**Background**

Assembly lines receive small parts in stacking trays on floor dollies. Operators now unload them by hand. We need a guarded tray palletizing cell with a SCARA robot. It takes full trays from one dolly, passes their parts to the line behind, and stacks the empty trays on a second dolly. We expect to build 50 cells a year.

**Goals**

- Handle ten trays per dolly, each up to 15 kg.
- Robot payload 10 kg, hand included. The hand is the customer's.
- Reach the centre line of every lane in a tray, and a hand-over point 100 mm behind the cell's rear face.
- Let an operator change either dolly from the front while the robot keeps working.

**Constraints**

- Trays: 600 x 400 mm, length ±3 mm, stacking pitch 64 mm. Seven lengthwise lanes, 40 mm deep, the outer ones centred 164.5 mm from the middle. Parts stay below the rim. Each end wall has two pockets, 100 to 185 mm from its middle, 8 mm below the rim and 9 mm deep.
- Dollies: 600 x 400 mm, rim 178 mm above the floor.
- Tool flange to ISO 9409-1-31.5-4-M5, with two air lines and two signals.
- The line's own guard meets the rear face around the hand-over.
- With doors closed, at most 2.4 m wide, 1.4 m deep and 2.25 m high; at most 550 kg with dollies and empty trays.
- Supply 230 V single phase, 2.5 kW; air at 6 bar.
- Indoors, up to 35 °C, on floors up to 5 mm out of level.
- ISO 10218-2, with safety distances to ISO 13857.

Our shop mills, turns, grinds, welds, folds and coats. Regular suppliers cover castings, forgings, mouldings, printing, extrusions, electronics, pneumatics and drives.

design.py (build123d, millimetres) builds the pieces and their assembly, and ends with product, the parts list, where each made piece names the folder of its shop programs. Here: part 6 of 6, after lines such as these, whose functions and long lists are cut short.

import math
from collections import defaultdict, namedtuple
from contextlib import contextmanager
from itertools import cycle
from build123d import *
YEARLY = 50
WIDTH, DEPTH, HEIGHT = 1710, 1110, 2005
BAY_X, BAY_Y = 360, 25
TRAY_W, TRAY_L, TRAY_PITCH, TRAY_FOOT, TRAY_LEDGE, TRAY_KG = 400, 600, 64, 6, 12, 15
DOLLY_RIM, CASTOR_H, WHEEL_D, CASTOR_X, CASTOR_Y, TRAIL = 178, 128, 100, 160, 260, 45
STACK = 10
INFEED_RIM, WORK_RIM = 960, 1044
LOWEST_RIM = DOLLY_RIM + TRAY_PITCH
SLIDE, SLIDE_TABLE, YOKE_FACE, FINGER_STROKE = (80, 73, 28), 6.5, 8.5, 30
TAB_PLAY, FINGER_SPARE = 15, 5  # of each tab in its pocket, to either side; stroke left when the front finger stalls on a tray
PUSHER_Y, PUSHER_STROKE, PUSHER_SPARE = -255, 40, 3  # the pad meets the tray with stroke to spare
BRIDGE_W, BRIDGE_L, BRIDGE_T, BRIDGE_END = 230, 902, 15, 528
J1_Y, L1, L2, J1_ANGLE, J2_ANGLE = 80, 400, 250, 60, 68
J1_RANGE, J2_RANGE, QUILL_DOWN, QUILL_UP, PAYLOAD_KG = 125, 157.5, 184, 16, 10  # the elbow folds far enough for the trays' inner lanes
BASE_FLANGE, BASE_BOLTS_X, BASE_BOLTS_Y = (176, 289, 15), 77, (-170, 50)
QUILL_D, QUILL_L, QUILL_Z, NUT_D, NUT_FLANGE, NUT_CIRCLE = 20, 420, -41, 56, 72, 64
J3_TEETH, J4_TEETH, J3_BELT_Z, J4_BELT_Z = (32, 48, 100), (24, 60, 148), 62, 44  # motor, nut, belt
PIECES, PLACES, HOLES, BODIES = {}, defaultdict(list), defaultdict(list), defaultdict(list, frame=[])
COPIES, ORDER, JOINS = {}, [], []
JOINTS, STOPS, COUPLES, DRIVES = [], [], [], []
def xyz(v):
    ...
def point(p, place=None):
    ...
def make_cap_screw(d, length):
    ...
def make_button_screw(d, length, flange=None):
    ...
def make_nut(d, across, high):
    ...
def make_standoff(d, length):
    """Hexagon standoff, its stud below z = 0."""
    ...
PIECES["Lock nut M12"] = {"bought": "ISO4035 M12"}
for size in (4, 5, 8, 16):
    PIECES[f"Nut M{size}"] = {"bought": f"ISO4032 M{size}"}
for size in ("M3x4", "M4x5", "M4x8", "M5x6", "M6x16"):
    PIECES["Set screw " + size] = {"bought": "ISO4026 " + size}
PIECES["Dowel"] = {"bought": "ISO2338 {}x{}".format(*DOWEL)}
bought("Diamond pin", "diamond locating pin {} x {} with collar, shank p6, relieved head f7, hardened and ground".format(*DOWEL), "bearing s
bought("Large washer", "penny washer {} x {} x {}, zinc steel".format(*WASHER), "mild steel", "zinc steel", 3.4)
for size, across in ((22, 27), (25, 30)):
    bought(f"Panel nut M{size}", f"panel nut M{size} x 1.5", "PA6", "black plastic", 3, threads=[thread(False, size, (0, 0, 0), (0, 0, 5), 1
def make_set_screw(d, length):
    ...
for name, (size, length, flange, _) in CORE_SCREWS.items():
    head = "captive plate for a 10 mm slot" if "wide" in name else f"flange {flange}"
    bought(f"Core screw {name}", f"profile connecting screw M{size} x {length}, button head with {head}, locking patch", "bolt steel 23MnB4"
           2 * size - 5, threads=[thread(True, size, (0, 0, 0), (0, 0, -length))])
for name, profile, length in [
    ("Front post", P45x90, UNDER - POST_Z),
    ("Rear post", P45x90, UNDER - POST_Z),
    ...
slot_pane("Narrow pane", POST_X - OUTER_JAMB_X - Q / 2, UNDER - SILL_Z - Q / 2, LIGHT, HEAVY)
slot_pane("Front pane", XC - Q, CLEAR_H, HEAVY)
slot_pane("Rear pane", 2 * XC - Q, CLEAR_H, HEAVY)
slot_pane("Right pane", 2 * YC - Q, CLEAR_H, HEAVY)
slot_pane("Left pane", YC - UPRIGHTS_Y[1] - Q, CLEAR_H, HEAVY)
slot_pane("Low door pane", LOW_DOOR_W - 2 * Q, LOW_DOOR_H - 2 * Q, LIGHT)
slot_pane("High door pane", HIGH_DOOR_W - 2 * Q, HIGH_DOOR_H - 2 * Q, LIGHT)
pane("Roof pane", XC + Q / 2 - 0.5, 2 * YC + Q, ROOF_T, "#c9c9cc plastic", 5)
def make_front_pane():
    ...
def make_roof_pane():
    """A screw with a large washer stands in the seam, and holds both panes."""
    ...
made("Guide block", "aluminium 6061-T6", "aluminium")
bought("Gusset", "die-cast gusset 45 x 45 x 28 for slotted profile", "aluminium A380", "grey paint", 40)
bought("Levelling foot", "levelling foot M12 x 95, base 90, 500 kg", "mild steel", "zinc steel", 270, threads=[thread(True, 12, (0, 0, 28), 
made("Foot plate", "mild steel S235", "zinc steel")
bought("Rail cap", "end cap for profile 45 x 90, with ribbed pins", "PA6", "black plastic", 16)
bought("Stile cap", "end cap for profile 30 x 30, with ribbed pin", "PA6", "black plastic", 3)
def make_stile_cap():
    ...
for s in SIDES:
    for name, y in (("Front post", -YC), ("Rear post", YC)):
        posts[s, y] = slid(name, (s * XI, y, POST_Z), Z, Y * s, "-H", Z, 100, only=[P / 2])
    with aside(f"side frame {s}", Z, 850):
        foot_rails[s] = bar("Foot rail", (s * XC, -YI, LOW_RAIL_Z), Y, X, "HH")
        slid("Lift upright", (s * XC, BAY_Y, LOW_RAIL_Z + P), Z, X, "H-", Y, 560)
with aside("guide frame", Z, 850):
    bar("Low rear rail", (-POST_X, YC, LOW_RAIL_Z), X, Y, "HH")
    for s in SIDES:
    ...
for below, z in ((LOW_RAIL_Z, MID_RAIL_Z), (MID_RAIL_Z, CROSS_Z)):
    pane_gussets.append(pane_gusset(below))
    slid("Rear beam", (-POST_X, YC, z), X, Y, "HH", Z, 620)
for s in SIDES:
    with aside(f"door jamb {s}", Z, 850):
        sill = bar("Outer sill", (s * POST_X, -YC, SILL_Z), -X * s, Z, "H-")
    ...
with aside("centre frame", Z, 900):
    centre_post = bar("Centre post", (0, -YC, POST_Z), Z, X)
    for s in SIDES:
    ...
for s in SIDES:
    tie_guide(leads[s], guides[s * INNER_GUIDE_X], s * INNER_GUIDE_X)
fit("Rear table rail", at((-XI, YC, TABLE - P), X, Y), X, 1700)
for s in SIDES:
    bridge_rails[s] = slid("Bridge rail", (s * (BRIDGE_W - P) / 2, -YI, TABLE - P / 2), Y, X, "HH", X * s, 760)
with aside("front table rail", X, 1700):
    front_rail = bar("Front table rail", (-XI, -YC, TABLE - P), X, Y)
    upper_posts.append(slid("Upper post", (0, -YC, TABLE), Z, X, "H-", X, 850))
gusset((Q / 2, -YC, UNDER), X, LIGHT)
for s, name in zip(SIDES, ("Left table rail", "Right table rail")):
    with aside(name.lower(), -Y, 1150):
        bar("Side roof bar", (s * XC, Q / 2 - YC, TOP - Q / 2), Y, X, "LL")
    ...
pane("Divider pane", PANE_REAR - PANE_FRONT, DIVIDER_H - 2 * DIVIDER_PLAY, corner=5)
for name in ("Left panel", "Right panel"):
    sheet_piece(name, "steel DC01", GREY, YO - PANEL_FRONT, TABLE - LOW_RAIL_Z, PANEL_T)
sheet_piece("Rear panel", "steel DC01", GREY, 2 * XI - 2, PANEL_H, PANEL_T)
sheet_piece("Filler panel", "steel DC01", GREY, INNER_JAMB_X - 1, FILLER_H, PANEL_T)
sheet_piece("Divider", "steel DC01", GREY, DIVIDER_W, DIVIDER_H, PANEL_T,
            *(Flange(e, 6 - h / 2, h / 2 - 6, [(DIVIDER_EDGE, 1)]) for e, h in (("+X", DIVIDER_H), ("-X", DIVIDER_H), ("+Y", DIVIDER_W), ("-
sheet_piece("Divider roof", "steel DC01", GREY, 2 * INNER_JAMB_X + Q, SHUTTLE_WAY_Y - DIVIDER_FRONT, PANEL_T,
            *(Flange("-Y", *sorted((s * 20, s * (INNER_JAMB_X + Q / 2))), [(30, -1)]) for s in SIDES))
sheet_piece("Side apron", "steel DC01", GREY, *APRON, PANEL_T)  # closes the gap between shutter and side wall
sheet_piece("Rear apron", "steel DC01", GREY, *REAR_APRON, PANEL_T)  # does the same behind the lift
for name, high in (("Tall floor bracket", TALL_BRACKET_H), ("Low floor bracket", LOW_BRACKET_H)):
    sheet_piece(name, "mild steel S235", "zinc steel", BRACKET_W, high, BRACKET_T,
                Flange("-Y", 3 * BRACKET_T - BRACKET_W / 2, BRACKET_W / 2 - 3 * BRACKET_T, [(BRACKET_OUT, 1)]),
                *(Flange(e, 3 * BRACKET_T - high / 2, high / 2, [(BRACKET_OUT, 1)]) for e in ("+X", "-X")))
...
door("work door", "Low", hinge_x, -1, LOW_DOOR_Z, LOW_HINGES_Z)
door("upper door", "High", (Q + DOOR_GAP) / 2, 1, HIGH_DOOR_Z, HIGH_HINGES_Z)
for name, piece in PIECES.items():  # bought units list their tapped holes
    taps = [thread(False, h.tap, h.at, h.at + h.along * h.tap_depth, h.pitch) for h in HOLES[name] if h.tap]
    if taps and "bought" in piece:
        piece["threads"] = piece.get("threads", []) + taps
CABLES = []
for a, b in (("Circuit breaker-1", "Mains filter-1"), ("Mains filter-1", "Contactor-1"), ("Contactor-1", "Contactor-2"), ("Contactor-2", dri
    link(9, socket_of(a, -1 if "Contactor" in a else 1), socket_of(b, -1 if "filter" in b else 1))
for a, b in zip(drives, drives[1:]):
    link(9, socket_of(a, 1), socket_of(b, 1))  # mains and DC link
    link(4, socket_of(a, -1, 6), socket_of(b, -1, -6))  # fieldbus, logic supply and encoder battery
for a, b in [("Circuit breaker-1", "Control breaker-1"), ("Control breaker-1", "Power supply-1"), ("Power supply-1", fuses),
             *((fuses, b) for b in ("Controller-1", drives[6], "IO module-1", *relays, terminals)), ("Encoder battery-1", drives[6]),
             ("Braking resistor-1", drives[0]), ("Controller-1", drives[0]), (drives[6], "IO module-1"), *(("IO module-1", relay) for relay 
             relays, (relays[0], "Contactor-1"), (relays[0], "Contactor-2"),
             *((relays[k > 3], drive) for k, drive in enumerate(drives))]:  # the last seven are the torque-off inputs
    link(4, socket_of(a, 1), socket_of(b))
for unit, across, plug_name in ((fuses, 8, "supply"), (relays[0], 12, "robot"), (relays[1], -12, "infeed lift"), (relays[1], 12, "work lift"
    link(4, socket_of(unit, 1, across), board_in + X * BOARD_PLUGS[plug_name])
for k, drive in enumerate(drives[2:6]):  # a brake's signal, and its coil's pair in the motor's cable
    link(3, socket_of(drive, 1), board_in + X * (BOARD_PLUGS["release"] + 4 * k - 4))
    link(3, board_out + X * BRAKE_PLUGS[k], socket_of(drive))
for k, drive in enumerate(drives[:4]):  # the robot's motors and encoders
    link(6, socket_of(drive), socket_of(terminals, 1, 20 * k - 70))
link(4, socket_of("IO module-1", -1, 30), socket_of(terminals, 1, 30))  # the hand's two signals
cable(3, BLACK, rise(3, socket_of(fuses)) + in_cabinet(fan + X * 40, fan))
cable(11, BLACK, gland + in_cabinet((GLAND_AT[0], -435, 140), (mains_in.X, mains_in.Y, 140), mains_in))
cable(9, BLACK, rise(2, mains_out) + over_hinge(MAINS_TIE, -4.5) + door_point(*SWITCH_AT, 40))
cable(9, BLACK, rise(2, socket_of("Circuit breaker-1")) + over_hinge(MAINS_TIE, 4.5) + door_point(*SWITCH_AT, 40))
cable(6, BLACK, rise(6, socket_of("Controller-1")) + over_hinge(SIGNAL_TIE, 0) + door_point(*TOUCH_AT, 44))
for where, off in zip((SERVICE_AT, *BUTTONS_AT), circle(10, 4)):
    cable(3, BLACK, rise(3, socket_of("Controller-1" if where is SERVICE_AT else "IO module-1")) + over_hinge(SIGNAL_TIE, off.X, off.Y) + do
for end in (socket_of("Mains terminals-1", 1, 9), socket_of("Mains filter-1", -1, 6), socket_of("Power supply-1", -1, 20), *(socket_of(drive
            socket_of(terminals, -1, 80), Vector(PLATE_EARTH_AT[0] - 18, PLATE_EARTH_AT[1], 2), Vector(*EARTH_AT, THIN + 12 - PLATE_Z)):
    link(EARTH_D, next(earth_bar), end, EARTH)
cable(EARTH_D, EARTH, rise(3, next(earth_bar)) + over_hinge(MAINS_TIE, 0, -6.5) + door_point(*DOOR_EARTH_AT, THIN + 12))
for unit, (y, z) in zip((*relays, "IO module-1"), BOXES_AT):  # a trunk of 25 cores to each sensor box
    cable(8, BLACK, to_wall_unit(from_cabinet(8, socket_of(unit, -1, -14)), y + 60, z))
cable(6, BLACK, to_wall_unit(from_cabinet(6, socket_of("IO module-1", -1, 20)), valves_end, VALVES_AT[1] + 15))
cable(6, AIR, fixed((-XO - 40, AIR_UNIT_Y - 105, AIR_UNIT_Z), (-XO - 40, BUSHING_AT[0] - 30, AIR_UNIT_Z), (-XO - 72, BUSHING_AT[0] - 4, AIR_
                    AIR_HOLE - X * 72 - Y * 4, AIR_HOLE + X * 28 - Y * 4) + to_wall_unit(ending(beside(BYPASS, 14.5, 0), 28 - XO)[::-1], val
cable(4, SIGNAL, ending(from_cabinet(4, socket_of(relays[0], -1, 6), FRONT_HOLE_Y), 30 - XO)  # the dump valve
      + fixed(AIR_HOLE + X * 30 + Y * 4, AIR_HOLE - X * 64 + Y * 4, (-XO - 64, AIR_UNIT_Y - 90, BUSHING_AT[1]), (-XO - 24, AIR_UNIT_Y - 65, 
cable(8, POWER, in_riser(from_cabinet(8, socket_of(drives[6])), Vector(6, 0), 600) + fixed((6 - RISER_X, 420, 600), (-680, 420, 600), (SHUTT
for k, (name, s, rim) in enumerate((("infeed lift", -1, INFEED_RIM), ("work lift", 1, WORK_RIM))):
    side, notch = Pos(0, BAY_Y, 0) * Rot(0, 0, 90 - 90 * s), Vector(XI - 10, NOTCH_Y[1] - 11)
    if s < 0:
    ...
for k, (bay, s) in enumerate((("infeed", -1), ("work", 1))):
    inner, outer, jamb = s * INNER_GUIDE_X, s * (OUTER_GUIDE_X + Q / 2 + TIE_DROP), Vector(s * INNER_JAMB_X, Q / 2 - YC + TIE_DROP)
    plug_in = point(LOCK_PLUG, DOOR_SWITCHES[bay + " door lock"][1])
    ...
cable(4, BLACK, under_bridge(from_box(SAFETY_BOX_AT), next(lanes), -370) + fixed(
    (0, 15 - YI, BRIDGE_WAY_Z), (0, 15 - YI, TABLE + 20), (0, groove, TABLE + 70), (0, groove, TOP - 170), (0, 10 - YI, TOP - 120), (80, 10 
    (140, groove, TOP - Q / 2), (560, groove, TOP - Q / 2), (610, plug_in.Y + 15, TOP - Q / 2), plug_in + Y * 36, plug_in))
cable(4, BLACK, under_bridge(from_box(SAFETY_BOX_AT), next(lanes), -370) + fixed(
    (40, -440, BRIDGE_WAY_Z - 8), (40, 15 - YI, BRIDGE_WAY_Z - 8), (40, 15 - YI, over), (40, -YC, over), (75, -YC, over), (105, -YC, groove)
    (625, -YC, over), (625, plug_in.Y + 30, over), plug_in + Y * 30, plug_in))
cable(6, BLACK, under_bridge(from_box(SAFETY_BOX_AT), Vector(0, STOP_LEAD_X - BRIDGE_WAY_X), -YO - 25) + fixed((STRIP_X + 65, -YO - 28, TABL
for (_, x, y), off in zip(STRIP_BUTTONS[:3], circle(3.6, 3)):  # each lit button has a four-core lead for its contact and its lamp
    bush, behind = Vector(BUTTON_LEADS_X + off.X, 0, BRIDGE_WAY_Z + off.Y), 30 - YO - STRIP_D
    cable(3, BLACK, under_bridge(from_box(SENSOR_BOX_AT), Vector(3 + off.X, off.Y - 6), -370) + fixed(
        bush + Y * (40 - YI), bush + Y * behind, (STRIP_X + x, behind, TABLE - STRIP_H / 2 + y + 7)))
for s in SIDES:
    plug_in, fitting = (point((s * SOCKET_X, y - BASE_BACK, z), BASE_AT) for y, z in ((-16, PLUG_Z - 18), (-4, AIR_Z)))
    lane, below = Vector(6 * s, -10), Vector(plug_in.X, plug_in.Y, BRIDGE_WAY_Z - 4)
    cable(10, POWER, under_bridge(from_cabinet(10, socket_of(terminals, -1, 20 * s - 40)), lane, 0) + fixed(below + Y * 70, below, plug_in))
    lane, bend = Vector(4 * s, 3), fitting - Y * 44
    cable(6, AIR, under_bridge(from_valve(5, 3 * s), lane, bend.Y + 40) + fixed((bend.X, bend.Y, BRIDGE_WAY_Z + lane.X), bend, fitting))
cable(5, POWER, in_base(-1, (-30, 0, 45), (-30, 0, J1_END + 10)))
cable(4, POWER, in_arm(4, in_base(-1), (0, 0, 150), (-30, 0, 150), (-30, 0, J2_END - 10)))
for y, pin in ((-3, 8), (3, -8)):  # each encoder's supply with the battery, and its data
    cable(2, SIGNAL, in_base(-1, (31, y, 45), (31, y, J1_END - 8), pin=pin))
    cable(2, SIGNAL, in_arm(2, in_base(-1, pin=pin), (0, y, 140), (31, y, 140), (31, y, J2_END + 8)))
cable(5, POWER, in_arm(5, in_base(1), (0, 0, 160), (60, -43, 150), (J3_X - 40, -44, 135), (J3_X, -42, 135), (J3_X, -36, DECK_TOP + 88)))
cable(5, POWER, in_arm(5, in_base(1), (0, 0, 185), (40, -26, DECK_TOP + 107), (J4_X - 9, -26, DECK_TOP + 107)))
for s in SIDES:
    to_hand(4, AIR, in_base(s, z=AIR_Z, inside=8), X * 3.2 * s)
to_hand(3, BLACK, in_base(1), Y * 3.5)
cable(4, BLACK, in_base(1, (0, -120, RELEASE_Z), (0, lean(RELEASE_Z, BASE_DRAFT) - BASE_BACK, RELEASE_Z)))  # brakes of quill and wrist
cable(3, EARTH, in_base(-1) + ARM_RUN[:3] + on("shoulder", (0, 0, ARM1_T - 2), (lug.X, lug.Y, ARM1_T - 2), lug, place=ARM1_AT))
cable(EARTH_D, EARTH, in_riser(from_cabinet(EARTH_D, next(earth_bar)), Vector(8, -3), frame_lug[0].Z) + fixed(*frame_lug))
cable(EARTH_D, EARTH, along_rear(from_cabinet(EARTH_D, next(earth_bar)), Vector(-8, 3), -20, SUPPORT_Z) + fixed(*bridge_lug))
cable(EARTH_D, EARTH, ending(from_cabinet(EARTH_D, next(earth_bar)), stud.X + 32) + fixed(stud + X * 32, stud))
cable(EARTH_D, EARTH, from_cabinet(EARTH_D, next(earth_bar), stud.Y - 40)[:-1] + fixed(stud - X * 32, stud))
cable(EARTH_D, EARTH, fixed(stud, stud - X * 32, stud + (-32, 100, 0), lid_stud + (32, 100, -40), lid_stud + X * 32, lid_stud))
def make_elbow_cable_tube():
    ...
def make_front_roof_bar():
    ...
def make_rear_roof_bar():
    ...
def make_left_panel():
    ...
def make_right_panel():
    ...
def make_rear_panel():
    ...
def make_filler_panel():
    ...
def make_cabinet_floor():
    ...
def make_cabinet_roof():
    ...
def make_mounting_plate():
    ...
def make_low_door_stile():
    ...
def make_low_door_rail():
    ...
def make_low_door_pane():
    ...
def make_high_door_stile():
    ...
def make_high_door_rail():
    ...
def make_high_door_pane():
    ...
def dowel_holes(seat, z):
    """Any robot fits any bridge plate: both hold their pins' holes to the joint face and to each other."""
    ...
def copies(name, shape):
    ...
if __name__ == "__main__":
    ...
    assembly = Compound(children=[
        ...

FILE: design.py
        *copies("Parallel key 3", make_parallel_key(10)),  # Parallel key 3
        *copies("Small nut plate", make_small_nut_plate()),  # Small nut plate
        *copies("Wrist motor pulley", pulley("Wrist motor pulley", GT3, J4_TEETH[0], SERVOS["Wrist servo"][4])),  # Wrist motor pulley
        *copies("Quill belt", make_belt(GT3, *J3_TEETH)),  # Quill belt
        *copies("Wrist belt", make_belt(GT3, *J4_TEETH)),  # Wrist belt
        *copies("Standoff M5x120", make_standoff(5, 120)),  # Standoff M5x120
        *copies("Quill", make_quill()),  # Quill
        *copies("Stop collar", make_stop_collar()),  # Stop collar
        *copies("Hand coupler", make_hand_coupler()),  # Hand coupler
        *copies("Tool flange", make_tool_flange()),  # Tool flange
        *copies("Set screw M5x6", make_set_screw(5, 6)),  # Set screw M5x6
        *copies("Arm hood", make_arm_hood()),  # Arm hood
        *copies("Panel nut M25", make_nut(25, 30, 5)),  # Panel nut M25
        *copies("Cap screw M4x16", make_cap_screw(4, 16)),  # Cap screw M4x16
        *copies("Elbow cable tube", make_elbow_cable_tube()),  # Elbow cable tube
        *copies("Elbow tube bush", make_tube_bush("Elbow")),  # Elbow tube bush
        *copies("Arm cover", make_arm_cover()),  # Arm cover
        *copies("Shoulder cap", make_shoulder_cap()),  # Shoulder cap
        *copies("Button screw M3x10", make_button_screw(3, 10)),  # Button screw M3x10
        *copies("Cap screw M10x25", make_cap_screw(10, 25)),  # Cap screw M10x25
        *copies("Front pane", make_front_pane()),  # Front pane
        *copies("Front roof bar", make_front_roof_bar()),  # Front roof bar
        *copies("Rear roof bar", make_rear_roof_bar()),  # Rear roof bar
        *copies("Roof pane", make_roof_pane()),  # Roof pane
        *copies("Left panel", make_left_panel()),  # Left panel
        *copies("Earth stud", make_earth_stud()),  # Earth stud
        *copies("Duct", make_duct()),  # Duct
        *copies("Wall grommet", make_wall_grommet()),  # Wall grommet
        *copies("Duct plug", make_duct_plug()),  # Duct plug
        *copies("Duct lid", make_duct_lid()),  # Duct lid
        *copies("Plug screw", make_plug_screw()),  # Plug screw
        *copies("Air unit", make_air_unit()),  # Air unit
        *copies("Air valve knob", make_air_valve_knob()),  # Air valve knob
        *copies("Regulator knob", make_regulator_knob()),  # Regulator knob
        *copies("Filter bowl", make_filter_bowl()),  # Filter bowl
        *copies("Pressure gauge", make_pressure_gauge()),  # Pressure gauge
        *copies("Cap screw M4x10", make_cap_screw(4, 10)),  # Cap screw M4x10
        *copies("Wall bushing", make_wall_bushing()),  # Wall bushing
        *copies("Valve terminal", make_valve_terminal()),  # Valve terminal
        *copies("Button screw M4x8", make_button_screw(4, 8)),  # Button screw M4x8
        *copies("Sensor box", make_sensor_box()),  # Sensor box
        *copies("Tall floor bracket", make_tall_floor_bracket()),  # Tall floor bracket
        *copies("Right panel", make_right_panel()),  # Right panel
        *copies("Rear panel", make_rear_panel()),  # Rear panel
        *copies("Dock switch", make_dock_switch()),  # Dock switch
        *copies("Filler panel", make_filler_panel()),  # Filler panel
        *copies("Cabinet ledge", make_cabinet_ledge()),  # Cabinet ledge
        *copies("Button screw M6x25", make_button_screw(6, 25)),  # Button screw M6x25
        *copies("Cabinet shell", make_cabinet_shell()),  # Cabinet shell
        *copies("Cabinet floor", make_cabinet_floor()),  # Cabinet floor
        *copies("Cabinet roof", make_cabinet_roof()),  # Cabinet roof
        *copies("Entry flange", make_entry_flange()),  # Entry flange
        *copies("Entry hood", make_entry_hood()),  # Entry hood
        *copies("Button screw M4x6", make_button_screw(4, 6)),  # Button screw M4x6
        *copies("Cable gland", make_cable_gland()),  # Cable gland
        *copies("Cabinet hinge bracket", make_cabinet_hinge_bracket()),  # Cabinet hinge bracket
        *copies("Plate spacer", make_plate_spacer()),  # Plate spacer
        *copies("Mounting plate", make_mounting_plate()),  # Mounting plate
        *copies("Servo drive", make_cabinet_unit("Servo drive")),  # Servo drive
        *copies("Cap screw M4x8", make_cap_screw(4, 8)),  # Cap screw M4x8
        *copies("Controller", make_cabinet_unit("Controller")),  # Controller
        *copies("Mains filter", make_cabinet_unit("Mains filter")),  # Mains filter
        *copies("Braking resistor", make_cabinet_unit("Braking resistor")),  # Braking resistor
        *copies("Standoff M3x10", make_standoff(3, 10)),  # Standoff M3x10
        *copies("Brake board", make_brake_board()),  # Brake board
        *copies("Cap screw M3x6", make_cap_screw(3, 6)),  # Cap screw M3x6
        *copies("DIN rail", make_din_rail()),  # DIN rail
        *copies("Power supply", make_cabinet_unit("Power supply")),  # Power supply
        *copies("Safety relay", make_cabinet_unit("Safety relay")),  # Safety relay
        *copies("Contactor", make_cabinet_unit("Contactor")),  # Contactor
        *copies("IO module", make_cabinet_unit("IO module")),  # IO module
        *copies("Fuse module", make_cabinet_unit("Fuse module")),  # Fuse module
        *copies("Mains terminals", make_cabinet_unit("Mains terminals")),  # Mains terminals
        *copies("Circuit breaker", make_cabinet_unit("Circuit breaker")),  # Circuit breaker
        *copies("Control breaker", make_cabinet_unit("Control breaker")),  # Control breaker
        *copies("Terminal row", make_cabinet_unit("Terminal row")),  # Terminal row
        *copies("Encoder battery", make_cabinet_unit("Encoder battery")),  # Encoder battery
        *copies("Earth bar", make_cabinet_unit("Earth bar")),  # Earth bar
        *copies("Nut M8", make_nut(8, 13, 6.8)),  # Nut M8
        *copies("Filter fan", make_vent("Filter fan")),  # Filter fan
        *copies("Filter outlet", make_vent("Filter outlet")),  # Filter outlet
        *copies("Cabinet door", make_cabinet_door()),  # Cabinet door
        *copies("Cabinet hinge eye", make_cabinet_hinge_eye()),  # Cabinet hinge eye
        *copies("Door gasket", make_door_gasket()),  # Door gasket
        *copies("Touch panel", make_touch_panel()),  # Touch panel
        *copies("Touch screen", make_touch_screen()),  # Touch screen
        *copies("Main switch", make_operator("Main switch")),  # Main switch
        *copies("Main switch head", make_operator_head("Main switch")),  # Main switch head
        *copies("Panel nut M22", make_nut(22, 27, 5)),  # Panel nut M22
        *copies("Service socket", make_operator("Service socket")),  # Service socket
        *copies("Service socket head", make_operator_head("Service socket")),  # Service socket head
        *copies("Key switch", make_operator("Key switch")),  # Key switch
        *copies("Key switch head", make_operator_head("Key switch")),  # Key switch head
        *copies("White button", make_operator("White button")),  # White button
        *copies("White button head", make_operator_head("White button")),  # White button head
        *copies("Legend plate", make_legend_plate()),  # Legend plate
        *copies("Lock barrel", make_lock_barrel()),  # Lock barrel
        *copies("Lock tongue", make_lock_tongue()),  # Lock tongue
        *copies("Lead bush", make_lead_bush()),  # Lead bush
        *copies("Button strip", make_button_strip()),  # Button strip
        *copies("Green button", make_operator("Green button")),  # Green button
        *copies("Green button head", make_operator_head("Green button")),  # Green button head
        *copies("Stop button", make_operator("Stop button")),  # Stop button
        *copies("Stop button head", make_operator_head("Stop button")),  # Stop button head
        *copies("Hole plug", make_hole_plug()),  # Hole plug
        *copies("Strip gland plug", make_strip_gland_plug()),  # Strip gland plug
        *copies("Strip plug", make_strip_plug()),  # Strip plug
        *copies("Dolly deck", make_dolly_deck()),  # Dolly deck
        *copies("Swivel fork", make_swivel_fork()),  # Swivel fork
        *copies("Dolly wheel", make_dolly_wheel()),  # Dolly wheel
        *copies("Fixed fork", make_fixed_fork()),  # Fixed fork
        *copies("Low door stile", make_low_door_stile()),  # Low door stile
        *copies("Low door rail", make_low_door_rail()),  # Low door rail
        *copies("Low door pane", make_low_door_pane()),  # Low door pane
        *copies("Stile cap", make_stile_cap()),  # Stile cap
        *copies("Door switch tag", make_door_switch_tag()),  # Door switch tag
        *copies("Bow handle", make_bow_handle()),  # Bow handle
        *copies("Hinge frame leaf", make_hinge_frame_leaf()),  # Hinge frame leaf
        *copies("Hinge door leaf", make_hinge_door_leaf()),  # Hinge door leaf
        *copies("High door stile", make_high_door_stile()),  # High door stile
        *copies("High door rail", make_high_door_rail()),  # High door rail
        *copies("High door pane", make_high_door_pane()),  # High door pane
        *copies("Tongue spacer", make_tongue_spacer()),  # Tongue spacer
        *copies("Button screw M5x18", make_button_screw(5, 18)),  # Button screw M5x18
    ])
    over_work_tray, over_infeed_tray, at_line = {"shoulder": -90, "elbow": 46}, {"shoulder": 73, "elbow": 48}, {"shoulder": 0, "elbow": 0}
    infeed_fingers = {"infeed lift front finger": FINGER_STROKE - FINGER_SPARE, "infeed lift rear finger": FINGER_STROKE}

    product = {
        "name": "Tray palletizing cell with SCARA robot",
        "yearly": YEARLY,
        "pieces": PIECES,
        "bodies": dict(BODIES),
        "joins": JOINS,
        "joints": JOINTS,
        "stops": STOPS,
        "couples": COUPLES,
        "drives": DRIVES,
        "tools": [
            {"on": tool_flange, "at": xyz(point((L2, 0, TOOL_Z), ARM2_AT)), "payload_kg": PAYLOAD_KG},
            {"on": "Gripper beam-1", "at": [-BAY_X, BAY_Y, INFEED_RIM - TRAY_PITCH], "payload_kg": TRAY_KG},
            {"on": "Gripper beam-2", "at": [BAY_X, BAY_Y, WORK_RIM - TRAY_PITCH], "payload_kg": TRAY_KG},
            {"on": "Shuttle deck-1", "at": [-BAY_X, BAY_Y, INFEED_RIM - TRAY_PITCH], "payload_kg": TRAY_KG},
        ],
        "tolerances": {"Robot base": dowel_holes(0, BASE_FLANGE[2] / 2), "Bridge plate": dowel_holes(BRIDGE_T, BRIDGE_T / 2)},
        "cables": CABLES,
        "order": ORDER,
        "show": [
            {"move": {**over_work_tray, "wrist": 90, "centring": PUSHER_STROKE - PUSHER_SPARE}, "seconds": 0.8},
            {"move": {"quill": -170}, "seconds": 0.3},
            {"move": {"quill": 0, "centring": 0}, "seconds": 0.3},
            {"move": {**at_line, "wrist": -90, "work lift": LOWEST_RIM - WORK_RIM}, "seconds": 1.3},
            {"move": {"quill": -120, **fingers_open}, "seconds": 0.3},
            {"move": {"quill": 0}, "seconds": 0.3},
            {"move": {**over_infeed_tray, "wrist": 180, **infeed_fingers}, "seconds": 0.7},
            {"move": {"quill": -QUILL_DOWN}, "seconds": 0.3},
            {"move": {"quill": 0, **dict.fromkeys(infeed_fingers, 0)}, "seconds": 0.3},
            {"move": {**at_line, "wrist": 0, "shuttle": -2 * BAY_X}, "seconds": 1.2},
            {"move": {"infeed lift": DOLLY_RIM + STACK * TRAY_PITCH - INFEED_RIM, "quill": -120}, "seconds": 0.5},
            {"move": {**infeed_fingers, "quill": 0}, "seconds": 0.3},
        ],
        "carries": [{"on": [tray], "newtons": 10 * TRAY_KG} for tray in (infeed_tray, work_tray)],
        "spec": {"grams": 450000, "volts": 230, "watts": 2500, "size": [2096, None, HEIGHT],
                 "flows": [{"of": "air", "bar": 6, "bore": 2.5,  # the hand's air, through the coupler in the quill's end
                            **{mouth: xyz(point((L2 + 3.2, 0, QUILL_Z + z), ARM2_AT)) for mouth, z in (("in", 19), ("out", 1))}}]},
    }
